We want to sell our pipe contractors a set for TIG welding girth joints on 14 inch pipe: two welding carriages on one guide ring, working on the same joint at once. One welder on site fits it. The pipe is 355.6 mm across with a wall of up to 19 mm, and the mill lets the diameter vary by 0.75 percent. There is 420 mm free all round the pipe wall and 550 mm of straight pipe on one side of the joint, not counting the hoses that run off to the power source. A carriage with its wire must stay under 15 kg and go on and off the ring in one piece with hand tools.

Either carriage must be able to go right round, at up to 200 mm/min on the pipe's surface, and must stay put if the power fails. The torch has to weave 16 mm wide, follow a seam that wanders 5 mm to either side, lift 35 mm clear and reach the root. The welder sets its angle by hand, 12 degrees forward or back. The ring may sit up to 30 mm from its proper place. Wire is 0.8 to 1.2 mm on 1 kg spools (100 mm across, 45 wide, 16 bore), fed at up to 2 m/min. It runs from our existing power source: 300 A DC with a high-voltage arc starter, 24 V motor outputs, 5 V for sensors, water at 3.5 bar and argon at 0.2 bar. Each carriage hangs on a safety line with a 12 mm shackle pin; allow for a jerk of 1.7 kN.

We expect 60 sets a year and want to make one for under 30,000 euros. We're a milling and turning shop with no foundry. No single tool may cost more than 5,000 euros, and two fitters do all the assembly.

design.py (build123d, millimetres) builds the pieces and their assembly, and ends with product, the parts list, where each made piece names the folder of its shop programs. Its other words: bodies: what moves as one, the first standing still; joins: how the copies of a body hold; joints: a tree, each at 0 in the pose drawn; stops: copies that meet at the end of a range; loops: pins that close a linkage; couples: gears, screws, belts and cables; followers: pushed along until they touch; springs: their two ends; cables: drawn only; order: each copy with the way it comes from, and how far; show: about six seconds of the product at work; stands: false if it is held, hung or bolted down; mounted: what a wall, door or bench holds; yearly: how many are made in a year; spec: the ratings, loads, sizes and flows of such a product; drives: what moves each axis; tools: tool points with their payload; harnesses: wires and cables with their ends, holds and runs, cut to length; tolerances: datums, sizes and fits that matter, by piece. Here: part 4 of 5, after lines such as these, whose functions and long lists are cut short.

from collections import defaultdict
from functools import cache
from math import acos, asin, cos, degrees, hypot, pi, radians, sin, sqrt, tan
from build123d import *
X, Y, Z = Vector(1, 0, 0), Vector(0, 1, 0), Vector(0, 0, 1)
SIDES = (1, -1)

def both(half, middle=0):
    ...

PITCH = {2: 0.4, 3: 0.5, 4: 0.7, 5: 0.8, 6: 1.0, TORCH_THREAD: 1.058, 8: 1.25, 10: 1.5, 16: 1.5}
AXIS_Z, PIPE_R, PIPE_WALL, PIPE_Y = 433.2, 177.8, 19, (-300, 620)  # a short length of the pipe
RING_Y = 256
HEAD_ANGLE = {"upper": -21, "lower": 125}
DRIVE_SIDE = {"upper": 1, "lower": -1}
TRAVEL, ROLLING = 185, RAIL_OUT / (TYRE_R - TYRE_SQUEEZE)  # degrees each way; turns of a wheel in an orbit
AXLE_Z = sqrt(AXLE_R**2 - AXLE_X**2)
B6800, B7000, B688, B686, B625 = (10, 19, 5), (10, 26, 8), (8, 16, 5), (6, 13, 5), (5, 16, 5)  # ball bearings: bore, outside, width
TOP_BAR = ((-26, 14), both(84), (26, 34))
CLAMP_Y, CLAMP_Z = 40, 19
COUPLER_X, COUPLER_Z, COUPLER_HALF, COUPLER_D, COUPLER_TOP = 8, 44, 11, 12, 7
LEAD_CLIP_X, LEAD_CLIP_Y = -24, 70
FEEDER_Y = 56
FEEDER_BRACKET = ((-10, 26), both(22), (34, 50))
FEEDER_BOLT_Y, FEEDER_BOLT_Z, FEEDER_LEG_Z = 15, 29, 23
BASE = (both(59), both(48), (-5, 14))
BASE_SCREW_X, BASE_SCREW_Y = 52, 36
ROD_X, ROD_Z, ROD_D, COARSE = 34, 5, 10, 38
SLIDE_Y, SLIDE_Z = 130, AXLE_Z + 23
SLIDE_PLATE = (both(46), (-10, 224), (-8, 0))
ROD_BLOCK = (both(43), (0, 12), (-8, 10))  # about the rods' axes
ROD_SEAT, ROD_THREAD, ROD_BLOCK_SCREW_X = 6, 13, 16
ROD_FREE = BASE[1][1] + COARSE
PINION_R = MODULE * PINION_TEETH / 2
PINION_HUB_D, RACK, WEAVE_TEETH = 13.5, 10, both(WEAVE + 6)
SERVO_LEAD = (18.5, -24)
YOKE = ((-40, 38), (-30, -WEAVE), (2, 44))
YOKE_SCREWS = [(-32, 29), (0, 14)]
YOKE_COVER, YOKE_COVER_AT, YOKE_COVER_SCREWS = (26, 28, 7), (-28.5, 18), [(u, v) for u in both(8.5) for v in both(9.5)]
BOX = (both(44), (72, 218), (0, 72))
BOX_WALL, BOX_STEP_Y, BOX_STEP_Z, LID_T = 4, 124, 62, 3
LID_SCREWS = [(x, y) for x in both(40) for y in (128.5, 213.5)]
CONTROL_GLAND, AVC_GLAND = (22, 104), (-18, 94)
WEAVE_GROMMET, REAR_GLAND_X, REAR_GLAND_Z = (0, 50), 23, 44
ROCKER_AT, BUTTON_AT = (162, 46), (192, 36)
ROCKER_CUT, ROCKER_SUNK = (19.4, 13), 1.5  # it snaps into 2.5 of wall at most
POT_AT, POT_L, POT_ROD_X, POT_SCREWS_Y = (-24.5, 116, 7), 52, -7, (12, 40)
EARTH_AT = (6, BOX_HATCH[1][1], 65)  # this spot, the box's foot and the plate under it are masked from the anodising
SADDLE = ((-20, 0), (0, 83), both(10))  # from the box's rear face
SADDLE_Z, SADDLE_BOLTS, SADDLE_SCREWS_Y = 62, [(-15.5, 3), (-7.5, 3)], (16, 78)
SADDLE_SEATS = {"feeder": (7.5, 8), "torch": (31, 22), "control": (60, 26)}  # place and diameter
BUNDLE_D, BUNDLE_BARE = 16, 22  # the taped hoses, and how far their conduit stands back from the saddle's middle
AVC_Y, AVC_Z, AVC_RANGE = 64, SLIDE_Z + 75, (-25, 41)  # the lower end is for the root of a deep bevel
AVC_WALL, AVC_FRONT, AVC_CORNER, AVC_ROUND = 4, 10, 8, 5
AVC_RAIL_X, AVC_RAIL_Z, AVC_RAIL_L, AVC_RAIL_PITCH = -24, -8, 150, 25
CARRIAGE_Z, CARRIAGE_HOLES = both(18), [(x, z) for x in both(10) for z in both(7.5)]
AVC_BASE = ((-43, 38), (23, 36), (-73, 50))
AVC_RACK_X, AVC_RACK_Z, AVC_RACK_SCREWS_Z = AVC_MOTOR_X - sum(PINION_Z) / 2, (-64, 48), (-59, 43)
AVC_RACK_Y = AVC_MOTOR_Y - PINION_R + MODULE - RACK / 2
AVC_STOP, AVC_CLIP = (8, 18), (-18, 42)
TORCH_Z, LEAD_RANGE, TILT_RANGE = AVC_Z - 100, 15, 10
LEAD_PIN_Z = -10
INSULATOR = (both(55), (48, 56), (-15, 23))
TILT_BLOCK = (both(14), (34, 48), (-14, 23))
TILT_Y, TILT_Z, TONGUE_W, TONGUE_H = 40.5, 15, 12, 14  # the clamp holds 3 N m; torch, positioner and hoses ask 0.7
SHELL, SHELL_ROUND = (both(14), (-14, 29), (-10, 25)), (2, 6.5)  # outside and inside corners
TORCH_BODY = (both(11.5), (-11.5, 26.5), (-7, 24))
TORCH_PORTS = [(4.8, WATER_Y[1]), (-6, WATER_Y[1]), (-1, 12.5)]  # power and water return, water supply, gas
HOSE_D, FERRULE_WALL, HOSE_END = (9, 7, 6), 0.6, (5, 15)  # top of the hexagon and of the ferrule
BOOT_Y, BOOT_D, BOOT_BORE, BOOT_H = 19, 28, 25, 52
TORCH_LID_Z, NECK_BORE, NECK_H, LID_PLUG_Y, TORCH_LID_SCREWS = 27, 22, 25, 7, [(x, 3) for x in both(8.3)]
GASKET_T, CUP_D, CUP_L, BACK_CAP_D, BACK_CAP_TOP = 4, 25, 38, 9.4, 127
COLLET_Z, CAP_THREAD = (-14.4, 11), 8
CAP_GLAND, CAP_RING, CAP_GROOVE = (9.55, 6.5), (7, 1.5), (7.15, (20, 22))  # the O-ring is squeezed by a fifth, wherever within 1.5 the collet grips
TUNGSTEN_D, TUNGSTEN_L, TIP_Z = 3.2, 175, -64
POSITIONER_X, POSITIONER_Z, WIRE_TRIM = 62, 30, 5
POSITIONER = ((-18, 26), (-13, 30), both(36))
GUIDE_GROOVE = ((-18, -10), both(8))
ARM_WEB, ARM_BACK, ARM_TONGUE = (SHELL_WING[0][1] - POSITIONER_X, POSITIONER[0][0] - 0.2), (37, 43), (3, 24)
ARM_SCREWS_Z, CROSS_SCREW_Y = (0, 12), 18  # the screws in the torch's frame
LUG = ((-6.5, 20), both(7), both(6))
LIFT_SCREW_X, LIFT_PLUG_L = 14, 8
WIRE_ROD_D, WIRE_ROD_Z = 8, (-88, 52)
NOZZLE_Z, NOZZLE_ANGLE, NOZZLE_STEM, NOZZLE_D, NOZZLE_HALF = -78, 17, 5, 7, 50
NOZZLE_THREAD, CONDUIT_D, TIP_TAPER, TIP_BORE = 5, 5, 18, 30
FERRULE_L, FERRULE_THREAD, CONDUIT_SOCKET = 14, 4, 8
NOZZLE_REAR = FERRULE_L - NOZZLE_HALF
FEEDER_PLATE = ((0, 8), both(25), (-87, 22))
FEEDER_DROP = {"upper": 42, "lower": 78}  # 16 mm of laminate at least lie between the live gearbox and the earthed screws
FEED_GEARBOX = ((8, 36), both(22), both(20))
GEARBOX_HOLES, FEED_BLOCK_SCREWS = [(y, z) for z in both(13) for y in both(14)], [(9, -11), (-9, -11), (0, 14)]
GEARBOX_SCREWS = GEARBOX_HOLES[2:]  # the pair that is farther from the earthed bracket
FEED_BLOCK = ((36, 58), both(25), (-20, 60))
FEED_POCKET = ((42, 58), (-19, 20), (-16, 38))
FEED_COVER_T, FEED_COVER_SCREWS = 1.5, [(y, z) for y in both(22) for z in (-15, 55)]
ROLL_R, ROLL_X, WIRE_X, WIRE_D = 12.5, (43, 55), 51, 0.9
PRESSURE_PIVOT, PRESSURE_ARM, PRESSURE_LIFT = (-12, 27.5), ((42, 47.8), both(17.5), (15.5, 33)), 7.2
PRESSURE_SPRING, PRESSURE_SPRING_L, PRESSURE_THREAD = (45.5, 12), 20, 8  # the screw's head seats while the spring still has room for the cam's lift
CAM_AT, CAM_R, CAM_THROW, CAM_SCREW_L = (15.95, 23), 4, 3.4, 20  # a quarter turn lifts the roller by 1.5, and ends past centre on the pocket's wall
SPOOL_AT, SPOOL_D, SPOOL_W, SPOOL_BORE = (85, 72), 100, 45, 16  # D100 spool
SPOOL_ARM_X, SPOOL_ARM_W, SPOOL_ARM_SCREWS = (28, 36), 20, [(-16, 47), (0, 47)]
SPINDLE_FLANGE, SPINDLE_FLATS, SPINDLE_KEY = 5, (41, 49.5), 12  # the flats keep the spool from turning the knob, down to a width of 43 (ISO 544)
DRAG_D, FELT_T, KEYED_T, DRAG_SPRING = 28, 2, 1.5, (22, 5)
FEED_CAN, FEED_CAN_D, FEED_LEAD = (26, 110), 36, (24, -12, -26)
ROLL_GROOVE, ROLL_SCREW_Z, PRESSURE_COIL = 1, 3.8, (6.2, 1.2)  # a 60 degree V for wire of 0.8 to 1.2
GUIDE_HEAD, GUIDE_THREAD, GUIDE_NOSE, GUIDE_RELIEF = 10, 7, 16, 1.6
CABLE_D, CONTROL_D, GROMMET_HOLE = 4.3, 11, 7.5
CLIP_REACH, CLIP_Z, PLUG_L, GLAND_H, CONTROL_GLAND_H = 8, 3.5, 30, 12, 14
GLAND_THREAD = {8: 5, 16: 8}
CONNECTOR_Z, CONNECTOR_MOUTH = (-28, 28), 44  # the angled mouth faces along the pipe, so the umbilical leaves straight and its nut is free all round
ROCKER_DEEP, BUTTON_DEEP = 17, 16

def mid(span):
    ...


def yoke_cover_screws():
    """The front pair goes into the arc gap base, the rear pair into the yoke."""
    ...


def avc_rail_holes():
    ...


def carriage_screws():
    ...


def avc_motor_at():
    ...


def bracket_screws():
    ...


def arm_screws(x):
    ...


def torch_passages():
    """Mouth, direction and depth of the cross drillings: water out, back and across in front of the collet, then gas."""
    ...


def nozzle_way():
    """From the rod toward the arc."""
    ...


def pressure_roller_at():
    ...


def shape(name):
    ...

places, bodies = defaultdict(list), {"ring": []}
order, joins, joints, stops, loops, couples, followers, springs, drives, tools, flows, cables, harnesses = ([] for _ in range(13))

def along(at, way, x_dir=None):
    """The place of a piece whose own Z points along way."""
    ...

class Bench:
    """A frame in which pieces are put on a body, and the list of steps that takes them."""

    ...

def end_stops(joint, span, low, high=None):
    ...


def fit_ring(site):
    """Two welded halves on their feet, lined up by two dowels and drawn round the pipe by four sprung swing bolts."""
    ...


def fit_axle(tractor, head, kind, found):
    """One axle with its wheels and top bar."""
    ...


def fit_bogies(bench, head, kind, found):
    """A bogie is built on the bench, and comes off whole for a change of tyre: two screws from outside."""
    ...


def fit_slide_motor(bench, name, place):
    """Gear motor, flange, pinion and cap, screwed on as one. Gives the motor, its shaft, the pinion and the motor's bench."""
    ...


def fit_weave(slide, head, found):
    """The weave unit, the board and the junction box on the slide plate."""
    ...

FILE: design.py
def fit_arc_gap(base, head, found):
    """The arc gap base on the weave yoke, and the slide that runs on it."""
    name = f"{head} arc gap"
    plate = base.aside(f"{name} base")
    plate.put("Arc gap base")
    plate.step([plate.copy("Rail carriage", Pos(AVC_RAIL_X, AVC_FRONT, z)) for z in CARRIAGE_Z], -Y)
    plate.screws("cap", 3, 10, carriage_screws(), -Y, 6)
    clip = Vector(AVC_CLIP[0] - CLIP_REACH, AVC_BASE[1][1], AVC_CLIP[1])
    found["arc gap clip"] = plate.put("Cable clip", along(clip, Y, -X), Y)
    plate.screws("cap", 3, 8, [clip + 2 * Y], -Y)
    base.take(plate, -Y)
    base.screws("cap", 5, 16, [(x, AVC_BASE[1][0], z + SLIDE_Z - AVC_Z) for x, z in YOKE_SCREWS], Y, 6)
    yoke = base.at(Pos(0, SLIDE_Y - AVC_Y, SLIDE_Z - AVC_Z))
    yoke.put("Yoke cover", along((YOKE[0][1], *YOKE_COVER_AT), X, Y), X)
    yoke.screws("cap", 3, 8, [at + X * YOKE_COVER[2] for at in yoke_cover_screws()], -X, 3)
    slide = base.aside(f"{name} slide", body=base.joint(name, "slide", (AVC_RAIL_X, AVC_FRONT + 5, 0), Z, AVC_RANGE))
    cover = slide.put("Arc gap slide")
    slide.put("Profile rail", Pos(AVC_RAIL_X, AVC_FRONT, AVC_RAIL_Z), Y)
    slide.screws("cap", 3, 8, [(AVC_RAIL_X, AVC_FRONT + 8, AVC_RAIL_Z + z) for z in avc_rail_holes()], -Y, 4.5)
    rack = slide.put("Arc gap rack", along((AVC_RACK_X, AVC_RACK_Y, 0), X, Y), Y)
    slide.screws("cap", 3, 10, [(AVC_RACK_X, AVC_RACK_Y + RACK / 2, z) for z in AVC_RACK_SCREWS_Z], -Y, 5)
    base.take(slide, Z, 150)
    stop = base.screws("cap", 6, 25, [(AVC_STOP[0], AVC_BASE[1][1], AVC_STOP[1])], -Y, 5)[0]
    end_stops(name, AVC_RANGE, [cover, stop])
    motor, shaft, pinion, unit = fit_slide_motor(base, f"{name} pinion", avc_motor_at())
    found["arc gap"] = motor, unit
    couples.append({"follows": f"{name} pinion", "drive": name, "ratio": degrees(1 / PINION_R), "between": [pinion, rack]})
    drives.append({"joint": name, "by": [motor, shaft], "rated": 100, "peak": 200, "speed": 25.3})


def fit_torch(mount, head, found):
    """Bracket, insulator, tilt block and the water-cooled torch."""
    raised = {f"{head} arc gap": 25}
    bracket = mount.put("Torch bracket", way=-Y)
    mount.screws("sunk", 5, 16, bracket_screws(), Y)
    lead = mount.aside(f"{head} torch mount", body=f"{head} lead")
    free = DRIVE_SIDE[head]  # the tilt screw faces away from the wire positioner
    block = lead.put("Tilt block" if free > 0 else "Left tilt block")
    lead.inserts(5, [(0, TILT_BLOCK[1][1], 0)], -Y)
    lead.inserts(4, [(-free * TILT_BLOCK[0][1], TILT_Y, TILT_Z)], free * X)
    pin = lead.put("Lead stop pin", along((0, INSULATOR[1][1] + 4, LEAD_PIN_Z), -Y), Y, press=block)
    insulator = lead.put("Torch insulator", way=Y)
    mount.joint(lead.body, "hinge", (0, INSULATOR[1][1], 0), Y, both(LEAD_RANGE), holds_by=[insulator, bracket], after=raised)
    end_stops(lead.body, both(LEAD_RANGE), [pin, bracket])

    torch = lead.aside(f"{head} torch", body=f"{head} tilt")
    body = found["torch"] = torch.put("Torch body")
    for mouth, way, _ in torch_passages():
        torch.put("Passage plug", along(Vector(mouth) + way * 0.2, way), -way, 10, solder=body)
    shell = torch.put("Left torch shell" if free > 0 else "Torch shell", way=-Z, travel=40, glue=body)
    torch.put("Cup gasket", Pos(0, 0, SHELL[2][0] - GASKET_T - 0.3), -Z)
    torch.put("Collet body", way=-Z)
    torch.put("Gas cup", Pos(0, 0, SHELL[2][0] - GASKET_T), -Z)
    collet = torch.put("Collet", Pos(0, 0, COLLET_Z[0]), Z, 60)
    tungsten = torch.put("Tungsten", Pos(0, 0, TIP_Z), Z, 100, clamp=collet)  # it slides in freely, and the back cap then closes the jaws
    cap = torch.aside(f"{head} back cap")
    cap.put("Back cap")
    cap.put("Back cap O-ring", Pos(0, 0, mid(CAP_GROOVE[1])), -Z, 15)
    torch.take(cap, Z, 110)
    lead.take(torch, -Y)
    lead.screws("cap", 4, 20, [(free * TONGUE_W / 2, TILT_Y, TILT_Z)], -free * X)
    lead.joint(torch.body, "hinge", (0, TILT_Y, TILT_Z), X, both(TILT_RANGE), holds_by=[shell, block], after=raised)
    end_stops(torch.body, both(TILT_RANGE), [shell, insulator])
    back, supply, gas = (torch.point((x, y, TORCH_BODY[2][1] + HOSE_END[1] - 1)) for x, y in TORCH_PORTS)
    flows.extend([{"of": "water", "bar": 3.5, "in": supply, "out": back, "bore": 2}, {"of": "argon", "bar": 0.2, "in": gas, "out": torch.point((3.3, 0, SHELL[2][0] - GASKET_T - CUP_L + 1))}])
    tools.append({"on": tungsten, "at": torch.point((0, 0, TIP_Z)), "payload_kg": 0.5})  # the pull of the filled hoses; torch and spool are drawn
    fit_positioner(lead.at(body=torch.body), head, found, raised)
    mount.take(lead, -Y)
    mount.at(body=lead.body).screws("cap", 5, 25, [(0, AVC_Y, 0)], -Y)


def fit_hoses(torch, found):
    """The hoses are screwed in; then the lid and the boot, which were threaded on them, come down."""
    ends = [torch.put(piece, Pos(*port, TORCH_BODY[2][1]), Z) for piece, port in zip(("Power fitting", "Water fitting", "Gas fitting"), TORCH_PORTS)]
    lid = torch.put("Torch lid", way=Z, travel=110)
    torch.step([torch.copy("Lid screw", Pos(*at, TORCH_LID_Z)) for at in TORCH_LID_SCREWS], Z, 12)
    found["hose ends"], found["boot"] = ends, torch.put("Torch boot", Pos(0, BOOT_Y, TORCH_LID_Z), Z, 110, glue=lid)


def fit_positioner(torch, head, found, raised):
    """The three hand slides of the wire nozzle."""
    side = -DRIVE_SIDE[head]
    bench, trim = torch.at(Pos(side * POSITIONER_X, 0, POSITIONER_Z)), both(WIRE_TRIM)
    bench.put("Positioner arm" if side > 0 else "Left positioner arm", way=side * X, travel=40)
    torch.screws("sunk", 4, 25, arm_screws(side * (POSITIONER_X + ARM_WEB[1])), -side * X)
    cross = bench.aside(f"{head} wire positioner", body=f"{head} wire cross")
    block = cross.put(f"{'Right' if side > 0 else 'Left'} positioner block")
    outward = cross.at(Rot(0, 0, 90 - 90 * side))
    lift = outward.at(body=outward.joint(f"{head} wire lift", "slide", (0, 0, 0), Z, trim, after=raised))
    lug = lift.put("Lift lug", way=X, travel=40)
    rod = lift.put("Nozzle rod", way=Z, travel=130)
    lift.screws("locked set", 4, 6, [(WIRE_ROD_D / 2 + 6, 0, 0)], -X)
    seat = (LIFT_SCREW_X, 0, POSITIONER[2][0] + LIFT_PLUG_L)
    spring = outward.put("Lift spring", Pos(seat), -Z, 40)
    outward.screws("locked set", 8, LIFT_PLUG_L, [(LIFT_SCREW_X, 0, POSITIONER[2][0])], Z)
    springs.append({"copy": spring, "from": [cross.body, outward.point(seat)], "to": [lift.body, outward.point((LIFT_SCREW_X, 0, LUG[2][0]))]})
    knob = outward.joint(f"{head} lift screw", "screw", (LIFT_SCREW_X, 0, 15), Z, both(360 * WIRE_TRIM / PITCH[4]), pitch=PITCH[4], after=raised)  # as far as the lug follows; it can be screwed right out
    screw = outward.put("Lift screw", Pos(LIFT_SCREW_X, 0, LUG[2][1] + 40), Z, 40, knob)
    followers.append({"joint": lift.body, "between": [lug, screw], "toward": 1})
    end_stops(lift.body, trim, [lug, block])
    nozzle = found["nozzle"] = lift.at(along((0, 0, NOZZLE_Z), nozzle_way()), f"{head} wire reach")
    tube, tip = nozzle.put("Wire nozzle", way=-Z), nozzle.put("Nozzle tip", way=Z)
    nozzle.put("Conduit ferrule", along((0, 0, NOZZLE_REAR), -Z), -Z)
    grip = NOZZLE_Z - NOZZLE_STEM / 2 / cos(radians(NOZZLE_ANGLE)) - 2 * tan(radians(NOZZLE_ANGLE))
    lock = lift.screws("set", 4, 6, [(0, 0, grip - 6)], Z)[0]
    lift.joint(nozzle.body, "slide", (0, 0, NOZZLE_Z), nozzle_way(), trim, holds_by=[lock, tube], after=raised)
    end_stops(nozzle.body, trim, [tip, rod], [tube, rod])
    bench.take(cross, side * X)
    clamp = bench.put("Cross clamp knob", along((side * POSITIONER[0][1], CROSS_SCREW_Y, 0), side * X), side * X, 50)
    bench.joint(cross.body, "slide", (side * GUIDE_GROOVE[0][1], CROSS_SCREW_Y, 0), Y, trim, holds_by=[clamp, block], after=raised)
    end_stops(cross.body, trim, [block, clamp])


def fit_feeder(idler, head, found):
    """Insulator, motor, rolls and spool. The upper head's feeder hangs turned over."""
    place = Pos(FEEDER_BRACKET[0][1], -FEEDER_Y, FEEDER_BOLT_Z + FEEDER_DROP[head])
    plate = idler.aside(f"{head} feeder", place)
    feeder = found["feeder"] = plate.at(Rot(180 * (head == "upper"), 0, 0))
    feed = feeder.joint(f"{head} wire feed", "hinge", (WIRE_X, 0, 0), X)
    motor, shaft = feeder.step([feeder.copy("Feed motor"), feeder.copy("Feed motor shaft", along((FEED_GEARBOX[0][1], 0, 0), X, Z), feed)])
    found["feed motor"] = motor
    drives.append({"joint": feed, "by": [motor, shaft], "rated": 1, "peak": 2, "speed": 194})
    block = feeder.put("Feeder block", way=X)
    feeder.screws("sunk", 3, 10, [(FEED_POCKET[0][0], y, z) for y, z in FEED_BLOCK_SCREWS], -X)
    roll = feeder.put("Feed roll", along((ROLL_X[0], 0, 0), X, Z), X, body=feed)
    feeder.at(body=feed).screws("locked set", 4, 6, [(ROLL_X[0] + ROLL_SCREW_Z, 0, 8.5)], -Z)
    arm = feeder.at(body=feeder.joint(f"{head} pressure arm", "hinge", (mid(PRESSURE_ARM[0]), *PRESSURE_PIVOT), X, (0, PRESSURE_LIFT)))
    lever = arm.put("Pressure arm", way=X)
    feeder.put("Pivot screw", along((FEED_POCKET[0][0] + 6, *PRESSURE_PIVOT), X), X)
    roller = arm.joint(f"{head} pressure roller", "hinge", (WIRE_X, *pressure_roller_at()), X)
    _, ring = arm.bearing("Pressure roller", along((WIRE_X - B625[2] / 2, *pressure_roller_at()), X), X, 30, arm.body, roller)
    arm.screws("locked", 5, 10, [(WIRE_X + B625[2] / 2, *pressure_roller_at())], -X)
    couples.append({"follows": roller, "drive": feed, "between": [ring, roll], "friction": True})
    stops.append({"joint": arm.body, "at": 0, "between": [ring, roll]})  # drawn as if empty: the wire lifts the roller by 0.2 to 0.8 and turns it
    feeder.put("Feeder cover", along((FEED_BLOCK[0][1], 0, 0), X, Y), X)
    feeder.screws("button", 3, 6, [(FEED_BLOCK[0][1] + FEED_COVER_T, y, z) for y, z in FEED_COVER_SCREWS], -X)
    release = feeder.joint(f"{head} feed release", "hinge", (WIRE_X, *CAM_AT), -X, (0, 90), holds_by="hand")
    cam = feeder.put("Release cam", way=X, body=release)
    feeder.put("Cam screw", along((FEED_POCKET[0][0] + CAM_SCREW_L, *CAM_AT), X), X)
    followers.append({"joint": arm.body, "between": [lever, cam], "toward": -1})
    end_stops(release, (0, 90), [cam, block])
    foot = Vector(*PRESSURE_SPRING, PRESSURE_ARM[2][1])
    spring = feeder.put("Pressure spring", Pos(foot), Z)
    feeder.put("Pressure screw", Pos(foot + Z * (PRESSURE_SPRING_L + PRESSURE_THREAD)), Z)
    springs.append({"copy": spring, "from": [feeder.body, feeder.point(foot + Z * PRESSURE_SPRING_L)], "to": [arm.body, feeder.point(foot)]})
    for side in SIDES:
        feeder.put("Wire guide", along((WIRE_X, side * FEED_BLOCK[1][1], ROLL_R), side * Y), side * Y, 20)
    feeder.put("Conduit ferrule", along((WIRE_X, FEED_BLOCK[1][0] - GUIDE_HEAD, ROLL_R), -Y), -Y)
    feeder.put("Spool arm", way=Z)
    feeder.screws("cap", 5, 20, [(SPOOL_ARM_X[0], y, z) for y, z in SPOOL_ARM_SCREWS], X)
    hub = feeder.at(along((SPOOL_ARM_X[1], *SPOOL_AT), X))
    hub.put("Spool spindle", way=Z)
    feeder.screws("cap", 5, 20, [(SPOOL_ARM_X[0], *SPOOL_AT)], X)
    spool, _ = hub.step([hub.copy("Spool", Pos(0, 0, SPINDLE_FLANGE), f"{head} spool"), hub.copy("Wire coil", Pos(0, 0, SPINDLE_FLANGE + 3), f"{head} spool")], Z, 50)
    brake = hub.at(Pos(0, 0, SPINDLE_FLANGE + SPOOL_W - 0.2))
    washer = brake.put("Drag washer", way=Z)
    brake.put("Keyed washer", Pos(0, 0, FELT_T), Z, glue=washer)
    brake.put("Drag spring", Pos(0, 0, FELT_T + KEYED_T), Z)
    brake.put("Spool knob", Pos(0, 0, FELT_T + KEYED_T + DRAG_SPRING[1]), Z)
    hub.joint(f"{head} spool", "hinge", (0, 0, SPOOL_W / 2), Z, holds_by=[washer, spool])  # the wire pulls it round; it has no couple
    seat = idler.at(place)
    seat.put("Feeder insulator", way=X)
    seat.screws("sunk", 5, 16, [(FEEDER_PLATE[0][1], y, -FEEDER_DROP[head]) for y in both(FEEDER_BOLT_Y)], -X)
    seat.take(plate, X)
    seat.screws("sunk", 4, 16, [(0, y, z) for y, z in GEARBOX_SCREWS], X)


def fit_head(site, head):
    """One weld head. It gets its bogies on the ring; from then on it is lifted off and on whole, with its four shoes drawn back."""
    found = {}
    frame = site.aside(f"{head} head", Rot(0, HEAD_ANGLE[head], 0), f"{head} tractor")
    site.joint(f"{head} travel", "hinge", (0, RING_Y, 0), Y, both(TRAVEL + 1), frame.body)  # the heads share the ring, and are run so that they never meet
    tractor = frame.at(Pos(0, RING_Y, AXLE_Z) * Rot(0, 0, 90 - 90 * DRIVE_SIDE[head]))
    base = tractor.put("Tractor base")
    for kind in ("drive", "idler"):
        fit_axle(tractor, head, kind, found)
    tractor.screws("cap", 5, 20, [(x, y, BASE[2][1]) for x in both(BASE_SCREW_X) for y in both(BASE_SCREW_Y)], -Z, 6)

    coarse = frame.at(Pos(0, RING_Y, AXLE_Z + ROD_Z), f"{head} coarse")
    coarse.step([coarse.copy("Coarse rod", along((x, 0, 0), Y)) for x in both(ROD_X)], -DRIVE_SIDE[head] * Y, 150)
    ends = [coarse.at(Rot(0, 0, turn) * Pos(0, ROD_FREE, 0)) for turn in (0, 180)]
    blocks = [end.put("Rod block", way=Y) for end in ends]
    for end in ends:
        end.screws("cap", 5, 16, [(x, ROD_BLOCK[1][1], 0) for x in both(ROD_X)], -Y)
    slide = frame.aside(f"{head} weave unit", Pos(0, SLIDE_Y, SLIDE_Z), coarse.body)
    fit_weave(slide, head, found)
    frame.take(slide, Z, 120)
    for end in ends:
        end.screws("cap", 5, 20, [(x, mid(ROD_BLOCK[1]), ROD_BLOCK[2][0]) for x in both(ROD_BLOCK_SCREW_X)], Z, 5.5)
    knob = tractor.put("Coarse clamp knob", along((SLIDE_PLATE[0][1] + 55, CLAMP_Y, CLAMP_Z), X), X, 60)
    frame.joint(coarse.body, "slide", (ROD_X, RING_Y, AXLE_Z + ROD_Z), Y, both(COARSE), holds_by=[knob, found["slide plate"]])
    end_stops(coarse.body, both(COARSE), [blocks[0], base], [blocks[1], base])

    fit_arc_gap(frame.at(Pos(0, AVC_Y, AVC_Z), f"{head} weave"), head, found)
    fit_torch(frame.at(Pos(0, 0, TORCH_Z), f"{head} arc gap"), head, found)
    fit_feeder(Bench(found["idler"].frame, frame.body, frame.steps), head, found)
    seated = site.at(Rot(0, HEAD_ANGLE[head], 0))
    seated.take(frame, Z, 120)
    for kind in ("drive", "idler"):
        fit_bogies(Bench(found[kind].frame, frame.body, site.steps), head, kind, found)
    # Two motors give 2 x 0.5 x 25 x 0.37 = 9.2 N m, and the worst climb takes under 8; in parallel they share it by their droop. One is named
    drives.append({"joint": f"{head} drive axle", "by": list(found["travel"][0][:2]), "rated": 8, "peak": 12, "speed": 14})

    box = seated.at(Pos(0, SLIDE_Y, SLIDE_Z), coarse.body)
    saddle = box.at(Pos(0, BOX[1][1], SADDLE_Z))
    found["connector"] = saddle.put("Control connector", Pos(0, SADDLE_SEATS["control"][0], 0), X, clamp=found["saddle"])
    fit_hoses(seated.at(Pos(0, 0, TORCH_Z), f"{head} tilt"), found)
    found["bushes"] = {seat: saddle.put(piece, Pos(0, SADDLE_SEATS[seat][0], 0), X, clamp=found["saddle"]) for seat, piece in (("feeder", "Lead bush"), ("torch", "Hose bush"))}
    found["saddle cap"] = saddle.put("Saddle cap", way=X, clamp=found["connector"])
    saddle.screws("cap", 4, 20, [(-SADDLE[0][0], y, 0) for y in SADDLE_SCREWS_Y], -X, 8)
    box.put("Box lid", Pos(0, BOX_STEP_Y, BOX[2][1]), Z)
    box.screws("cap", 3, 8, [(x, y, BOX[2][1] + LID_T) for x, y in LID_SCREWS], -Z)
    wire_head(frame, head, found)


# ---------------------------------------------------------------- wiring
SERVO_CORES = (("red", 0.5), ("black", 0.5), ("brown", 0.03), ("blue", 0.03), ("white", 0.01), ("yellow", 0.01), ("drain", 0.01))


def servo_nets(axis):
    return [f"{axis}+", f"{axis}-", "+5V", "GND", f"{axis}_A", f"{axis}_B", "PE"]


SOCKETS = {
    "J1": ["TRAVEL+", "TRAVEL-", "WEAVE+", "WEAVE-", "GAP+", "GAP-", "GND", "+5V", *[f"{axis}_{line}_{pole}" for axis in ("TRAVEL", "WEAVE", "GAP") for line in "AB" for pole in "PN"], "POSITION", "GND", "DIRECTION", "PURGE"],
    "J2": servo_nets("TRAVEL"), "J3": servo_nets("WEAVE"), "J4": servo_nets("GAP"), "J5": ["+5V", "WIPER", "GND"], "J6": ["DIRECTION", "GND"], "J7": ["PURGE", "GND"],
}

# Where the fitter leads each loop, in the head's frame, after its free length
LOOPS = {
    "upper": {
        "torch": [630, (0, 10, 355), (0, -8, 405), (0, 5, 465), (0, 80, 505), (0, 190, 500), (0, 305, 475), (0, 368, 428), (0, 379, 375)],
        "control": [410, (22, 240, 395), (22, 255, 450), (22, 325, 495), (15, 390, 462), (0, 408, 395)],
        "arc gap": [270, (-18, 224, 395), (-18, 200, 442), (-18, 160, 455), (-18, 115, 435)],
        "feeder": [350, (-140, 285, 390), (-125, 290, 430), (-85, 310, 455), (-35, 345, 435), (0, 356, 380)],
        "travel inside": 56, "in the cap": 11.5,
        "front motor": [142, (150, 152, 278), (152, 176, 278), (128, 187, 284), (100, 194, 289)],
        "rear motor": [165, (150, 368, 281), (158, 352, 300), (130, 338, 308), (102, 325, 296)],
    },
    "lower": {
        "torch": [575, (0, 18, 365), (0, 22, 420), (0, 50, 465), (0, 120, 487), (0, 225, 478), (0, 325, 437), (0, 375, 385)],
        "control": [450, (40, 215, 385), (60, 215, 430), (50, 270, 485), (25, 340, 488), (15, 395, 460), (0, 408, 400)],
        "arc gap": [270, (-18, 222, 395), (-22, 195, 445), (-22, 150, 460), (-18, 110, 435)],
        "feeder": [355, (135, 215, 302), (125, 290, 310), (90, 340, 350), (45, 355, 380), (5, 355, 365)],
        "travel inside": 65, "in the cap": 27.5,
        "front motor": [145, (-155, 155, 298), (-145, 175, 284), (-108, 188, 286)],
        "rear motor": [185, (-168, 368, 293), (-172, 355, 272), (-145, 342, 268), (-110, 328, 281)],
    },
}
CONDUIT = {
    "upper": [(-170, 170, 308), (-193, 80, 312), (-231, 30, 292), (-245, 14, 262), (-200, 3, 236)],
    "lower": [(160, 105, 374), (190, 38, 355), (208, 19, 310), (187, 8, 255)],
}
TRAVEL_LOOP = [(27, 262, 50), (48, 290, 32), (60, 255, 8)]  # behind the junction box
TORCH_TAIL = [(2, 35, -58), (14, 62, -100), (38, 115, -116)]  # under the control connector
EARTH_WIRE = [(6, 205, 42), (8, 185, 48), (12, 150, 52), (14, 122, 44), (22, 104, 42)]  # clear of the tail bar
FREE = {  # free lengths that both heads share
    "control inside": 74, "earth": 120, "jacket": 16, "weave inside": 100, "weave": 45, "arc gap inside": 76, "arc gap motor": 115, "travel loop": 195, "coupler": 90,
    "potentiometer": 70, "direction switch": 44, "purge button": 40, "in the boot": 35.3, "feeder tail": 200, "torch tail": 208,
}


def lead_end(bench, on, by, at, out, **more):
    return {"on": on, "by": by, "at": bench.point(at), "out": bench.way(out), **more}

def held(bench, by, at, way, **more):
    return {"by": by, "at": bench.point(at), "along": bench.way(way), **more}


def servo_cable(colour, axis, start, end, pins=(1, 2, 3, 4, 5, 6, 7)):
    """Three twisted pairs in a screen, whose drain wire is on pin 7."""
    cores = [[servo_nets(axis)[pin - 1], str(pin), str(pin), *SERVO_CORES[pin - 1]] for pin in pins]
    return {"kind": f"6x0.08 screened robot cable with drain wire, {colour}", "d": CABLE_D, "from": start, "to": end, "cores": cores}


def wire_head(frame, head, found):
    leads, side = LOOPS[head], DRIVE_SIDE[head]
    box, gap, torch = frame.at(Pos(0, SLIDE_Y, SLIDE_Z)), frame.at(Pos(0, AVC_Y, AVC_Z)), frame.at(Pos(0, 0, TORCH_Z))
    saddle, axle_bench = box.at(Pos(0, BOX[1][1], SADDLE_Z)), found["drive"]

    def loop(name):
        return [leads[name][0], *map(frame.point, leads[name][1:])]

    def socket(ref):
        return {"board": found["board"], "ref": ref, "fitted_in_place": ref in ("J1", "J2", "J3", "J4")}  # crimps go through the glands, then into their housings

    def harness(name, ends, holds, runs, after=found["connector"], **conductors):
        harnesses.append({"name": f"{head.title()} {name}", "after": after, "ends": ends, "holds": holds, "runs": runs, **conductors})

    def strip(at, way):
        return {"by": "strip", "body": f"{head} coarse", "at": box.point(at), "along": box.way(way)}

    def loose_cores(axis):
        return [[net, f"board.{pin}", f"jacket.{pin}", f"AWG28 {colour.replace('drain', 'green-yellow')}", amps] for pin, (net, (colour, amps)) in enumerate(zip(servo_nets(axis), SERVO_CORES), 1)]

    def tail(at):
        return {"by": "open", "body": f"{head} coarse", "at": saddle.point(at), "out": saddle.way(Vector(side, -1.5, 0).normalized())}

    def seat(name):
        return held(saddle, found["bushes"][name], (0, SADDLE_SEATS[name][0], 0), Z, after=found["saddle cap"])

    # Neighbouring pins share a twisted pair. Each motor pair has a screen of its own, and the encoders' pairs carry RS-422.
    gauges = 3 * [("red", 0.25, 1), ("black", 0.25, 1)] + [("blue", 0.34, 0.25), ("brown", 0.34, 0.25)] + [(colour, 0.14, 0.03) for colour in 6 * ["white", "yellow"] + ["green", "blue", "grey", "violet"]]
    control = [(net, str(pin), *gauge) for pin, (net, gauge) in enumerate(zip(SOCKETS["J1"], gauges), 1)]
    # The earth core has the coupling's leading pin 25 and a screw of its own; the screens are gripped by the gland and the coupling's shell
    cores = [[net, pin, pin, f"{colour} {mm2} mm2", amps] for net, pin, colour, mm2, amps in control] + [["PE", "25", "25", "green-yellow 0.75 mm2", 0.01]]
    harness("control cable",
            {"board": socket("J1"), "earth": lead_end(box, found["earth"], "ring M4", Vector(EARTH_AT) - Y / 2, -Z, row=box.way(-Y)), "jacket": strip((*CONTROL_GLAND, BOX_STEP_Z - GLAND_THREAD[16] - 1), Z),
             "plug": lead_end(saddle, found["saddle"], "M27 26", (0, SADDLE_SEATS["control"][0], CONNECTOR_Z[1]), Z, drawn=found["connector"])},  # its mate is on the umbilical
            {"gland": held(box, found["control gland"], (*CONTROL_GLAND, BOX_STEP_Z + CONTROL_GLAND_H / 2), Z)},
            [["board", FREE["control inside"], box.point((27, 140, 46)), "jacket", FREE["jacket"], "gland", *loop("control"), "plug"],
             {"via": ["earth", FREE["earth"], *map(box.point, EARTH_WIRE), "jacket"], "dressed": True}],
            wires=[*[[net, f"board.{pin}", f"jacket.{pin}", f"{mm2} mm2 {colour}", amps] for net, pin, colour, mm2, amps in control], ["PE", "earth.1", "jacket.25", "0.75 mm2 green-yellow"]],
            cables=[{"kind": "25x0.14 screened hybrid robot cable: 3 screened motor pairs 0.25, supply pair 0.34, 8 twisted pairs, earth 0.75, grey", "d": CONTROL_D, "from": "jacket", "to": "plug", "cores": cores}])

    lug = (SERVO_LEAD[0], 0, SERVO_LEAD[1])
    motor, unit = found["weave"]
    harness("weave lead", {"board": socket("J3"), "motor": lead_end(unit, motor, "lead", lug, Z)},
            {"grommet": held(box, found["grommet"], (WEAVE_GROMMET[0], BOX[1][0] + BOX_WALL / 2, WEAVE_GROMMET[1]), Y)},
            [["board", FREE["weave inside"], box.point((4, 125, 48)), "grommet", FREE["weave"], "motor"]], cables=[servo_cable("black", "WEAVE", "board", "motor")])

    motor, unit = found["arc gap"]
    harness("arc gap lead", {"board": socket("J4"), "jacket": strip((*AVC_GLAND, BOX_STEP_Z - GLAND_THREAD[8] - 5), Z), "motor": lead_end(unit, motor, "lead", lug, Z)},
            {"gland": held(box, found["arc gap gland"], (*AVC_GLAND, BOX_STEP_Z + GLAND_H / 2), Z), "clip": held(gap, found["arc gap clip"], (AVC_CLIP[0], AVC_BASE[1][1] + CLIP_Z, AVC_CLIP[1]), Z)},
            [["board", FREE["arc gap inside"], box.point((-14, 122, 44)), "jacket", FREE["jacket"], "gland", *loop("arc gap"), "clip", FREE["arc gap motor"], gap.point((10, 50, 3)), "motor"]],
            wires=loose_cores("GAP"), cables=[servo_cable("white", "GAP", "jacket", "motor")])

    harness("travel lead",
            {"board": socket("J2"), "jacket": strip((side * REAR_GLAND_X, BOX[1][1] - GLAND_THREAD[8] - 5, REAR_GLAND_Z), Y),
             "coupler": lead_end(axle_bench, found["coupler"], "mould", (COUPLER_X - COUPLER_D / 2, 0, COUPLER_Z), -X)},
            {"gland": held(box, found["travel gland"], (side * REAR_GLAND_X, BOX[1][1] + GLAND_H / 2, REAR_GLAND_Z), Y),
             "clip": held(axle_bench, found["travel clip"], (LEAD_CLIP_X, side * LEAD_CLIP_Y, TOP_BAR[2][1] + CLIP_Z), Y)},
            [["board", leads["travel inside"], "jacket", FREE["jacket"], "gland", FREE["travel loop"], *[box.point((side * x, y, z)) for x, y, z in TRAVEL_LOOP], "clip", FREE["coupler"], "coupler"]],
            wires=loose_cores("TRAVEL"), cables=[servo_cable("grey", "TRAVEL", "jacket", "coupler")])

    # Both channels of the travel feedback come from the first motor's encoder. The second motor is its helper, and takes only the power pair.
    for end, plug, (motor, _, gland, outlet), pins in zip(SIDES, found["plugs"], found["travel"], (range(1, 8), (1, 2, 7))):
        name = "rear motor" if end == side else "front motor"
        harness(f"{name} lead",
                {"motor": lead_end(outlet, motor, "lead", (0, 0, GLAND_H / 2 - leads["in the cap"]), Z),
                 "plug": lead_end(axle_bench, found["coupler"], "M8 8", (COUPLER_X, end * (COUPLER_HALF + PLUG_L), COUPLER_Z), end * Y, drawn=plug, fitted_in_place=True)},
                {"gland": held(outlet, gland, (0, 0, GLAND_H / 2), Z)},
                [["motor", leads["in the cap"], "gland", *loop(name), "plug"]], cables=[servo_cable("black", "TRAVEL", "motor", "plug", pins)])

    panel = {
        "potentiometer": ("J5", lead_end(box, found["pot"], "lead", (POT_AT[0] + POT_ROD_X, POT_AT[1] + POT_L, POT_AT[2]), Y, row=box.way(Z), pitch=2), ("brown", "green", "blue"), [(-34, 184, 18), (-24, 192, 32)]),
        "direction switch": ("J6", lead_end(box, found["switch"], "solder", (BOX[0][0] + ROCKER_SUNK + ROCKER_DEEP, *ROCKER_AT), X, row=box.way(Y), pitch=7), ("white", "blue"), []),
        "purge button": ("J7", lead_end(box, found["button"], "solder", (BOX[0][0] + BUTTON_DEEP, *BUTTON_AT), X, row=box.way(Y), pitch=4), ("yellow", "blue"), []),
    }
    for name, (ref, end, colours, points) in panel.items():
        harness(f"{name} lead", {"board": socket(ref), "part": end}, {}, [["part", FREE[name], *map(box.point, points), "board"]],
                wires=[[net, f"board.{pin}", f"part.{pin}", f"AWG26 {colour}", 0.01] for pin, (net, colour) in enumerate(zip(SOCKETS[ref], colours), 1)])

    feeder = found["feeder"]
    # The feeder is at the work's potential: its screen is earthed at the power source alone, and ends blind in the motor's socket
    harness("feeder lead", {"motor": lead_end(feeder, found["feed motor"], "M8 8", FEED_LEAD, -Z), "source": tail((-side * 95, 125, -85))}, {"saddle": seat("feeder")},
            [["motor", *loop("feeder"), "saddle", FREE["feeder tail"], saddle.point((-side * 22, 30, -65)), "source"]], cables=[servo_cable("black", "FEED", "motor", "source")])

    # The weld conductor is crimped to the return fitting inside its hose, and is listed with it
    hoses = dict(zip(("water return hose with 300 A conductor", "water supply hose", "argon hose"), zip(found["hose ends"], TORCH_PORTS, HOSE_D)))
    ends = {f"port {k}": lead_end(torch, fitting, "fitting", (*port, TORCH_BODY[2][1] + HOSE_END[1]), Z) for k, (fitting, port, _) in enumerate(hoses.values())}
    cuffs = {name: {"at": saddle.point((0, SADDLE_SEATS["torch"][0], z)), "along": saddle.way(Z)} for name, z in zip(("lower cuff", "upper cuff"), both(BUNDLE_BARE))}
    harness("torch bundle", {**ends, "source": tail((-side * 55, 175, -110))},
            {"boot": held(torch, found["boot"], (0, BOOT_Y, TORCH_LID_Z + BOOT_H - 5), Z, after=found["boot"]), "saddle": seat("torch"), **cuffs},
            [*[[port, FREE["in the boot"], "boot"] for port in ends], {"via": ["boot", *loop("torch"), "upper cuff"], "cover": "conduit 19"},
             {"via": ["upper cuff", BUNDLE_BARE, "saddle", BUNDLE_BARE, "lower cuff"], "cover": "tape"}, {"via": ["lower cuff", FREE["torch tail"], *[saddle.point((-side * x, y, z)) for x, y, z in TORCH_TAIL], "source"], "cover": "conduit 19"}],
            after=found["hose ends"][-1],
            cables=[{"kind": f"silicone {kind}", "d": d, "from": port, "to": "source"} for port, (kind, (_, _, d)) in zip(ends, hoses.items())])

    # The conduit between its two ferrules, and the filler wire from the spool to the rolls and from the nozzle to the pool
    nozzle, body, guide = found["nozzle"], frame.body, FEED_BLOCK[1][1]
    path = [feeder.point((WIRE_X, CONDUIT_SOCKET - FERRULE_L - GUIDE_HEAD - guide, ROLL_R)), *map(frame.point, CONDUIT[head]), nozzle.point((0, 0, CONDUIT_SOCKET - NOZZLE_HALF))]
    ways = [feeder.way(-Y), *[[round(v, 3) for v in (Vector(b) - Vector(a)).normalized()] for a, b in zip(path, path[2:])], nozzle.way(Z)]
    carriers = [body] * 3 + [f"{head} weave"] + [nozzle.body] * (len(path) - 4)
    cables.append({"d": CONDUIT_D, "finish": "#e8552d plastic", "through": [list(stop) for stop in zip(carriers, path, ways)]})
    leaves_coil = Vector(WIRE_X, SPOOL_AT[0] + 12, SPOOL_AT[1] - 42)
    cables.append({"d": WIRE_D, "finish": "copper", "through": [[body, feeder.point(leaves_coil), feeder.way(Vector(0, -0.96, -0.28))], *[[body, feeder.point((WIRE_X, y, ROLL_R)), feeder.way(-Y)] for y in (guide + GUIDE_HEAD, -guide)]]})
    cables.append({"d": WIRE_D, "finish": "copper", "through": [[nozzle.body, nozzle.point((0, 0, z)), nozzle.way(Z)] for z in both(10, NOZZLE_HALF)]})


def fit_all():
    site = Bench(Pos(0, 0, AXIS_Z), "ring", order)
    site.put("Pipe")
    fit_ring(site)
    for head in HEAD_ANGLE:
        fit_head(site, head)


def weld_stroke(k):
    """One pass across the seam: both heads travel round the pipe, weave, follow the arc and feed wire."""
    move = {}
    for head in HEAD_ANGLE:
        move |= {f"{head} drive axle": -90 * k, f"{head} weave": 8 * (-1) ** k, f"{head} arc gap": k % 2, f"{head} wire feed": 150 * k, f"{head} spool": -43 * k}
    return {"move": move, "seconds": 0.7, "steady": True}


def torches_at(height):
    return {"move": {f"{head} arc gap": height for head in HEAD_ANGLE}, "seconds": 0.7}


fit_all()

if __name__ == "__main__":
    assembly = Compound(children=[
        *[place * shape("Rail") for place in places["Rail"]],  # Rail
        *[place * shape("Crossbar") for place in places["Crossbar"]],  # Crossbar
        *[place * shape("Foot") for place in places["Foot"]],  # Foot
        *[place * shape("Tapped joint bar") for place in places["Tapped joint bar"]],  # Tapped joint bar
        *[place * shape("Slotted joint bar") for place in places["Slotted joint bar"]],  # Slotted joint bar
        *[place * shape("Swivel nut") for place in places["Swivel nut"]],  # Swivel nut
        *[place * shape("Ring plate") for place in places["Ring plate"]],  # Ring plate
        *[place * shape("Tractor base") for place in places["Tractor base"]],  # Tractor base
        *[place * shape("Axle block") for place in places["Axle block"]],  # Axle block
        *[place * shape("Drive axle") for place in places["Drive axle"]],  # Drive axle
        *[place * shape("Idler axle") for place in places["Idler axle"]],  # Idler axle
        *[place * shape("Wheel hub") for place in places["Wheel hub"]],  # Wheel hub
        *[place * shape("Tyre") for place in places["Tyre"]],  # Tyre
        *[place * shape("Bogie plate") for place in places["Bogie plate"]],  # Bogie plate
        *[place * shape("Roller shoe") for place in places["Roller shoe"]],  # Roller shoe
        *[place * shape("Latch keeper") for place in places["Latch keeper"]],  # Latch keeper
        *[place * shape("Guide roller") for place in places["Guide roller"]],  # Guide roller
        *[place * shape("Handle bar") for place in places["Handle bar"]],  # Handle bar
        *[place * shape("Feeder bar") for place in places["Feeder bar"]],  # Feeder bar
        *[place * shape("Swivel quadrant") for place in places["Swivel quadrant"]],  # Swivel quadrant
        *[place * shape("Handle") for place in places["Handle"]],  # Handle
        *[place * shape("Low handle") for place in places["Low handle"]],  # Low handle
        *[place * shape("Right drive housing") for place in places["Right drive housing"]],  # Right drive housing
        *[place * shape("Left drive housing") for place in places["Left drive housing"]],  # Left drive housing
        *[place * shape("Motor plate") for place in places["Motor plate"]],  # Motor plate
        *[place * shape("Drive cap") for place in places["Drive cap"]],  # Drive cap
        *[place * shape("Cap spacer") for place in places["Cap spacer"]],  # Cap spacer
        *[place * shape("Worm shaft") for place in places["Worm shaft"]],  # Worm shaft
        *[place * shape("Slide plate") for place in places["Slide plate"]],  # Slide plate
        *[place * shape("Rod block") for place in places["Rod block"]],  # Rod block
        *[place * shape("Coarse rod") for place in places["Coarse rod"]],  # Coarse rod
        *[place * shape("Weave case") for place in places["Weave case"]],  # Weave case
        *[place * shape("Side plate") for place in places["Side plate"]],  # Side plate
        *[place * shape("Weave shaft") for place in places["Weave shaft"]],  # Weave shaft
        *[place * shape("Weave yoke") for place in places["Weave yoke"]],  # Weave yoke
        *[place * shape("Yoke cover") for place in places["Yoke cover"]],  # Yoke cover
        *[place * shape("Tail bar") for place in places["Tail bar"]],  # Tail bar
        *[place * shape("Weave rack") for place in places["Weave rack"]],  # Weave rack
        *[place * shape("Pinion") for place in places["Pinion"]],  # Pinion
        *[place * shape("Motor flange") for place in places["Motor flange"]],  # Motor flange
        *[place * shape("Encoder cap") for place in places["Encoder cap"]],  # Encoder cap
        *[place * shape("Junction box") for place in places["Junction box"]],  # Junction box
        *[place * shape("Box lid") for place in places["Box lid"]],  # Box lid
        *[place * shape("Junction board") for place in places["Junction board"]],  # Junction board
        *[place * shape("Cable saddle") for place in places["Cable saddle"]],  # Cable saddle
        *[place * shape("Saddle cap") for place in places["Saddle cap"]],  # Saddle cap
        *[place * shape("Arc gap slide") for place in places["Arc gap slide"]],  # Arc gap slide
        *[place * shape("Arc gap base") for place in places["Arc gap base"]],  # Arc gap base
        *[place * shape("Arc gap rack") for place in places["Arc gap rack"]],  # Arc gap rack
        *[place * shape("Torch bracket") for place in places["Torch bracket"]],  # Torch bracket
        *[place * shape("Torch insulator") for place in places["Torch insulator"]],  # Torch insulator
        *[place * shape("Tilt block") for place in places["Tilt block"]],  # Tilt block
        *[place * shape("Left tilt block") for place in places["Left tilt block"]],  # Left tilt block
        *[place * shape("Torch shell") for place in places["Torch shell"]],  # Torch shell
        *[place * shape("Left torch shell") for place in places["Left torch shell"]],  # Left torch shell
        *[place * shape("Torch lid") for place in places["Torch lid"]],  # Torch lid
        *[place * shape("Torch body") for place in places["Torch body"]],  # Torch body
        *[place * shape("Positioner arm") for place in places["Positioner arm"]],  # Positioner arm
        *[place * shape("Left positioner arm") for place in places["Left positioner arm"]],  # Left positioner arm
        *[place * shape("Right positioner block") for place in places["Right positioner block"]],  # Right positioner block
        *[place * shape("Left positioner block") for place in places["Left positioner block"]],  # Left positioner block
        *[place * shape("Lift lug") for place in places["Lift lug"]],  # Lift lug
        *[place * shape("Nozzle rod") for place in places["Nozzle rod"]],  # Nozzle rod
        *[place * shape("Wire nozzle") for place in places["Wire nozzle"]],  # Wire nozzle
        *[place * shape("Nozzle tip") for place in places["Nozzle tip"]],  # Nozzle tip
        *[place * shape("Lift spring") for place in places["Lift spring"]],  # Lift spring
        *[place * shape("Feeder bracket") for place in places["Feeder bracket"]],  # Feeder bracket
        *[place * shape("Feeder insulator") for place in places["Feeder insulator"]],  # Feeder insulator
        *[place * shape("Feeder block") for place in places["Feeder block"]],  # Feeder block
        *[place * shape("Feeder cover") for place in places["Feeder cover"]],  # Feeder cover
        *[place * shape("Release cam") for place in places["Release cam"]],  # Release cam
        *[place * shape("Feed roll") for place in places["Feed roll"]],  # Feed roll
        *[place * shape("Pressure arm") for place in places["Pressure arm"]],  # Pressure arm
        *[place * shape("Pressure spring") for place in places["Pressure spring"]],  # Pressure spring
        *[place * shape("Wire guide") for place in places["Wire guide"]],  # Wire guide
        *[place * shape("Spool arm") for place in places["Spool arm"]],  # Spool arm
        *[place * shape("Spool spindle") for place in places["Spool spindle"]],  # Spool spindle
        *[place * shape("Keyed washer") for place in places["Keyed washer"]],  # Keyed washer
        *[place * shape("Pipe") for place in places["Pipe"]],  # Pipe
        *[place * shape("Axle bearing inner ring") for place in places["Axle bearing inner ring"]],  # Axle bearing inner ring
        *[place * shape("Axle bearing outer ring") for place in places["Axle bearing outer ring"]],  # Axle bearing outer ring
        *[place * shape("Worm bearing inner ring") for place in places["Worm bearing inner ring"]],  # Worm bearing inner ring
        *[place * shape("Worm bearing outer ring") for place in places["Worm bearing outer ring"]],  # Worm bearing outer ring
        *[place * shape("Upper worm bearing inner ring") for place in places["Upper worm bearing inner ring"]],  # Upper worm bearing inner ring
        *[place * shape("Upper worm bearing outer ring") for place in places["Upper worm bearing outer ring"]],  # Upper worm bearing outer ring
        *[place * shape("Pressure roller inner ring") for place in places["Pressure roller inner ring"]],  # Pressure roller inner ring
        *[place * shape("Pressure roller outer ring") for place in places["Pressure roller outer ring"]],  # Pressure roller outer ring
        *[place * shape("Bogie bearing inner ring") for place in places["Bogie bearing inner ring"]],  # Bogie bearing inner ring
        *[place * shape("Bogie bearing outer ring") for place in places["Bogie bearing outer ring"]],  # Bogie bearing outer ring
        *[place * shape("Thrust bearing housing washer") for place in places["Thrust bearing housing washer"]],  # Thrust bearing housing washer
        *[place * shape("Thrust bearing shaft washer") for place in places["Thrust bearing shaft washer"]],  # Thrust bearing shaft washer
        *[place * shape("Roller thrust bearing housing washer") for place in places["Roller thrust bearing housing washer"]],  # Roller thrust bearing housing washer
        *[place * shape("Roller thrust bearing shaft washer") for place in places["Roller thrust bearing shaft washer"]],  # Roller thrust bearing shaft washer
        *[place * shape("Needle bearing cup") for place in places["Needle bearing cup"]],  # Needle bearing cup
        *[place * shape("Needle bearing needles") for place in places["Needle bearing needles"]],  # Needle bearing needles
        *[place * shape("Worm") for place in places["Worm"]],  # Worm
        *[place * shape("Worm wheel") for place in places["Worm wheel"]],  # Worm wheel
        *[place * shape("Travel motor") for place in places["Travel motor"]],  # Travel motor
        *[place * shape("Travel motor shaft") for place in places["Travel motor shaft"]],  # Travel motor shaft
        *[place * shape("Long travel motor") for place in places["Long travel motor"]],  # Long travel motor
        *[place * shape("Long travel motor shaft") for place in places["Long travel motor shaft"]],  # Long travel motor shaft
        *[place * shape("Slide motor") for place in places["Slide motor"]],  # Slide motor
        *[place * shape("Slide motor shaft") for place in places["Slide motor shaft"]],  # Slide motor shaft
        *[place * shape("Feed motor") for place in places["Feed motor"]],  # Feed motor
        *[place * shape("Feed motor shaft") for place in places["Feed motor shaft"]],  # Feed motor shaft
        *[place * shape("Profile rail") for place in places["Profile rail"]],  # Profile rail
        *[place * shape("Rail carriage") for place in places["Rail carriage"]],  # Rail carriage
        *[place * shape("Weave potentiometer") for place in places["Weave potentiometer"]],  # Weave potentiometer
        *[place * shape("Potentiometer plunger") for place in places["Potentiometer plunger"]],  # Potentiometer plunger
        *[place * shape("Spool") for place in places["Spool"]],  # Spool
        *[place * shape("Wire coil") for place in places["Wire coil"]],  # Wire coil
        *[place * shape("Ball bush") for place in places["Ball bush"]],  # Ball bush
        *[place * shape("Wiper seal") for place in places["Wiper seal"]],  # Wiper seal
        *[place * shape("Rack seal") for place in places["Rack seal"]],  # Rack seal
        *[place * shape("Shoe bush") for place in places["Shoe bush"]],  # Shoe bush
        *[place * shape("Shoe pin") for place in places["Shoe pin"]],  # Shoe pin
        *[place * shape("Latch screw") for place in places["Latch screw"]],  # Latch screw
        *[place * shape("Roller clip") for place in places["Roller clip"]],  # Roller clip
        *[place * shape("Roller springs") for place in places["Roller springs"]],  # Roller springs
        *[place * shape("Joint spring") for place in places["Joint spring"]],  # Joint spring
        *[place * shape("Joint sleeve") for place in places["Joint sleeve"]],  # Joint sleeve
        *[place * shape("Joint washer") for place in places["Joint washer"]],  # Joint washer
        *[place * shape("Thread insert M4") for place in places["Thread insert M4"]],  # Thread insert M4
        *[place * shape("Thread insert M5") for place in places["Thread insert M5"]],  # Thread insert M5
        *[place * shape("Thread insert M6") for place in places["Thread insert M6"]],  # Thread insert M6
        *[place * shape("Rivet nut") for place in places["Rivet nut"]],  # Rivet nut
        *[place * shape("Cam screw") for place in places["Cam screw"]],  # Cam screw
        *[place * shape("Pivot screw") for place in places["Pivot screw"]],  # Pivot screw
        *[place * shape("Hub key") for place in places["Hub key"]],  # Hub key
        *[place * shape("Wheel key") for place in places["Wheel key"]],  # Wheel key
        *[place * shape("Axle washer") for place in places["Axle washer"]],  # Axle washer
        *[place * shape("Dowel") for place in places["Dowel"]],  # Dowel
        *[place * shape("Flange dowel") for place in places["Flange dowel"]],  # Flange dowel
        *[place * shape("Joint dowel") for place in places["Joint dowel"]],  # Joint dowel
        *[place * shape("Worm pin") for place in places["Worm pin"]],  # Worm pin
        *[place * shape("Axle collar") for place in places["Axle collar"]],  # Axle collar
        *[place * shape("End cap") for place in places["End cap"]],  # End cap
        *[place * shape("Screw eye") for place in places["Screw eye"]],  # Screw eye
        *[place * shape("Conduit ferrule") for place in places["Conduit ferrule"]],  # Conduit ferrule
        *[place * shape("Earth washer") for place in places["Earth washer"]],  # Earth washer
        *[place * shape("Lead stop pin") for place in places["Lead stop pin"]],  # Lead stop pin
        *[place * shape("Coarse clamp knob") for place in places["Coarse clamp knob"]],  # Coarse clamp knob
        *[place * shape("Lift screw") for place in places["Lift screw"]],  # Lift screw
        *[place * shape("Cross clamp knob") for place in places["Cross clamp knob"]],  # Cross clamp knob
        *[place * shape("Pressure screw") for place in places["Pressure screw"]],  # Pressure screw
        *[place * shape("Spool knob") for place in places["Spool knob"]],  # Spool knob
        *[place * shape("Drag washer") for place in places["Drag washer"]],  # Drag washer
        *[place * shape("Drag spring") for place in places["Drag spring"]],  # Drag spring
        *[place * shape("Cable gland") for place in places["Cable gland"]],  # Cable gland
        *[place * shape("Control gland") for place in places["Control gland"]],  # Control gland
        *[place * shape("Bend relief") for place in places["Bend relief"]],  # Bend relief
        *[place * shape("Blanking plug") for place in places["Blanking plug"]],  # Blanking plug
        *[place * shape("Grommet") for place in places["Grommet"]],  # Grommet
        *[place * shape("Lead bush") for place in places["Lead bush"]],  # Lead bush
        *[place * shape("Hose bush") for place in places["Hose bush"]],  # Hose bush
        *[place * shape("Cable clip") for place in places["Cable clip"]],  # Cable clip
        *[place * shape("Travel coupler") for place in places["Travel coupler"]],  # Travel coupler
        *[place * shape("Travel plug") for place in places["Travel plug"]],  # Travel plug
        *[place * shape("Control connector") for place in places["Control connector"]],  # Control connector
        *[place * shape("Board standoff") for place in places["Board standoff"]],  # Board standoff
        *[place * shape("Direction switch") for place in places["Direction switch"]],  # Direction switch
        *[place * shape("Purge button") for place in places["Purge button"]],  # Purge button
        *[place * shape("Button nut") for place in places["Button nut"]],  # Button nut
        *[place * shape("Water fitting") for place in places["Water fitting"]],  # Water fitting
        *[place * shape("Gas fitting") for place in places["Gas fitting"]],  # Gas fitting
        *[place * shape("Power fitting") for place in places["Power fitting"]],  # Power fitting
        *[place * shape("Lid screw") for place in places["Lid screw"]],  # Lid screw
        *[place * shape("Passage plug") for place in places["Passage plug"]],  # Passage plug
        *[place * shape("Torch boot") for place in places["Torch boot"]],  # Torch boot
        *[place * shape("Cup gasket") for place in places["Cup gasket"]],  # Cup gasket
        *[place * shape("Collet body") for place in places["Collet body"]],  # Collet body
        *[place * shape("Collet") for place in places["Collet"]],  # Collet
        *[place * shape("Gas cup") for place in places["Gas cup"]],  # Gas cup
        *[place * shape("Back cap") for place in places["Back cap"]],  # Back cap
        *[place * shape("Back cap O-ring") for place in places["Back cap O-ring"]],  # Back cap O-ring
        *[place * shape("Tungsten") for place in places["Tungsten"]],  # Tungsten
        *[place * shape("Button screw with thread lock M4x35") for place in places["Button screw with thread lock M4x35"]],  # Button screw with thread lock M4x35
        *[place * shape("Button screw with thread lock M4x12") for place in places["Button screw with thread lock M4x12"]],  # Button screw with thread lock M4x12
        *[place * shape("Cap screw M6x70") for place in places["Cap screw M6x70"]],  # Cap screw M6x70
        *[place * shape("Set screw with thread lock M4x5") for place in places["Set screw with thread lock M4x5"]],  # Set screw with thread lock M4x5
        *[place * shape("Countersunk screw M5x16") for place in places["Countersunk screw M5x16"]],  # Countersunk screw M5x16
        *[place * shape("Countersunk screw M4x16") for place in places["Countersunk screw M4x16"]],  # Countersunk screw M4x16
        *[place * shape("Cap screw M3x25") for place in places["Cap screw M3x25"]],  # Cap screw M3x25
        *[place * shape("Cap screw M3x8") for place in places["Cap screw M3x8"]],  # Cap screw M3x8
        *[place * shape("Cap screw M5x16") for place in places["Cap screw M5x16"]],  # Cap screw M5x16
        *[place * shape("Cap screw M5x20") for place in places["Cap screw M5x20"]],  # Cap screw M5x20
        *[place * shape("Button screw M3x6") for place in places["Button screw M3x6"]],  # Button screw M3x6
        *[place * shape("Cap screw M4x16") for place in places["Cap screw M4x16"]],  # Cap screw M4x16
        *[place * shape("Countersunk screw M3x10") for place in places["Countersunk screw M3x10"]],  # Countersunk screw M3x10
        *[place * shape("Set screw with thread lock M4x4") for place in places["Set screw with thread lock M4x4"]],  # Set screw with thread lock M4x4
        *[place * shape("Set screw with thread lock M3x4") for place in places["Set screw with thread lock M3x4"]],  # Set screw with thread lock M3x4
        *[place * shape("Countersunk screw M4x12") for place in places["Countersunk screw M4x12"]],  # Countersunk screw M4x12
        *[place * shape("Cap screw M4x8") for place in places["Cap screw M4x8"]],  # Cap screw M4x8
        *[place * shape("Cap screw M3x10") for place in places["Cap screw M3x10"]],  # Cap screw M3x10
        *[place * shape("Cap screw M6x25") for place in places["Cap screw M6x25"]],  # Cap screw M6x25
        *[place * shape("Cap screw M4x20") for place in places["Cap screw M4x20"]],  # Cap screw M4x20
        *[place * shape("Countersunk screw M4x25") for place in places["Countersunk screw M4x25"]],  # Countersunk screw M4x25
        *[place * shape("Set screw with thread lock M4x6") for place in places["Set screw with thread lock M4x6"]],  # Set screw with thread lock M4x6
        *[place * shape("Set screw with thread lock M8x8") for place in places["Set screw with thread lock M8x8"]],  # Set screw with thread lock M8x8
        *[place * shape("Set screw M4x6") for place in places["Set screw M4x6"]],  # Set screw M4x6
        *[place * shape("Cap screw M5x25") for place in places["Cap screw M5x25"]],  # Cap screw M5x25
        *[place * shape("Button screw with thread lock M5x10") for place in places["Button screw with thread lock M5x10"]],  # Button screw with thread lock M5x10
        *[place * shape("Button screw with thread lock M4x6") for place in places["Button screw with thread lock M4x6"]],  # Button screw with thread lock M4x6
        *[place * shape("Button screw with thread lock M3x8") for place in places["Button screw with thread lock M3x8"]],  # Button screw with thread lock M3x8
        *[place * shape("Cap screw with thread lock M4x16") for place in places["Cap screw with thread lock M4x16"]],  # Cap screw with thread lock M4x16
        *[place * shape("Cap screw M2x6") for place in places["Cap screw M2x6"]],  # Cap screw M2x6
        *[place * shape("Cap screw M3x30") for place in places["Cap screw M3x30"]],  # Cap screw M3x30
        *[place * shape("Cap screw with thread lock M4x20") for place in places["Cap screw with thread lock M4x20"]],  # Cap screw with thread lock M4x20
        *[place * shape("Button screw with thread lock M4x10") for place in places["Button screw with thread lock M4x10"]],  # Button screw with thread lock M4x10
        *[place * shape("Cap screw M3x60") for place in places["Cap screw M3x60"]],  # Cap screw M3x60
    ])
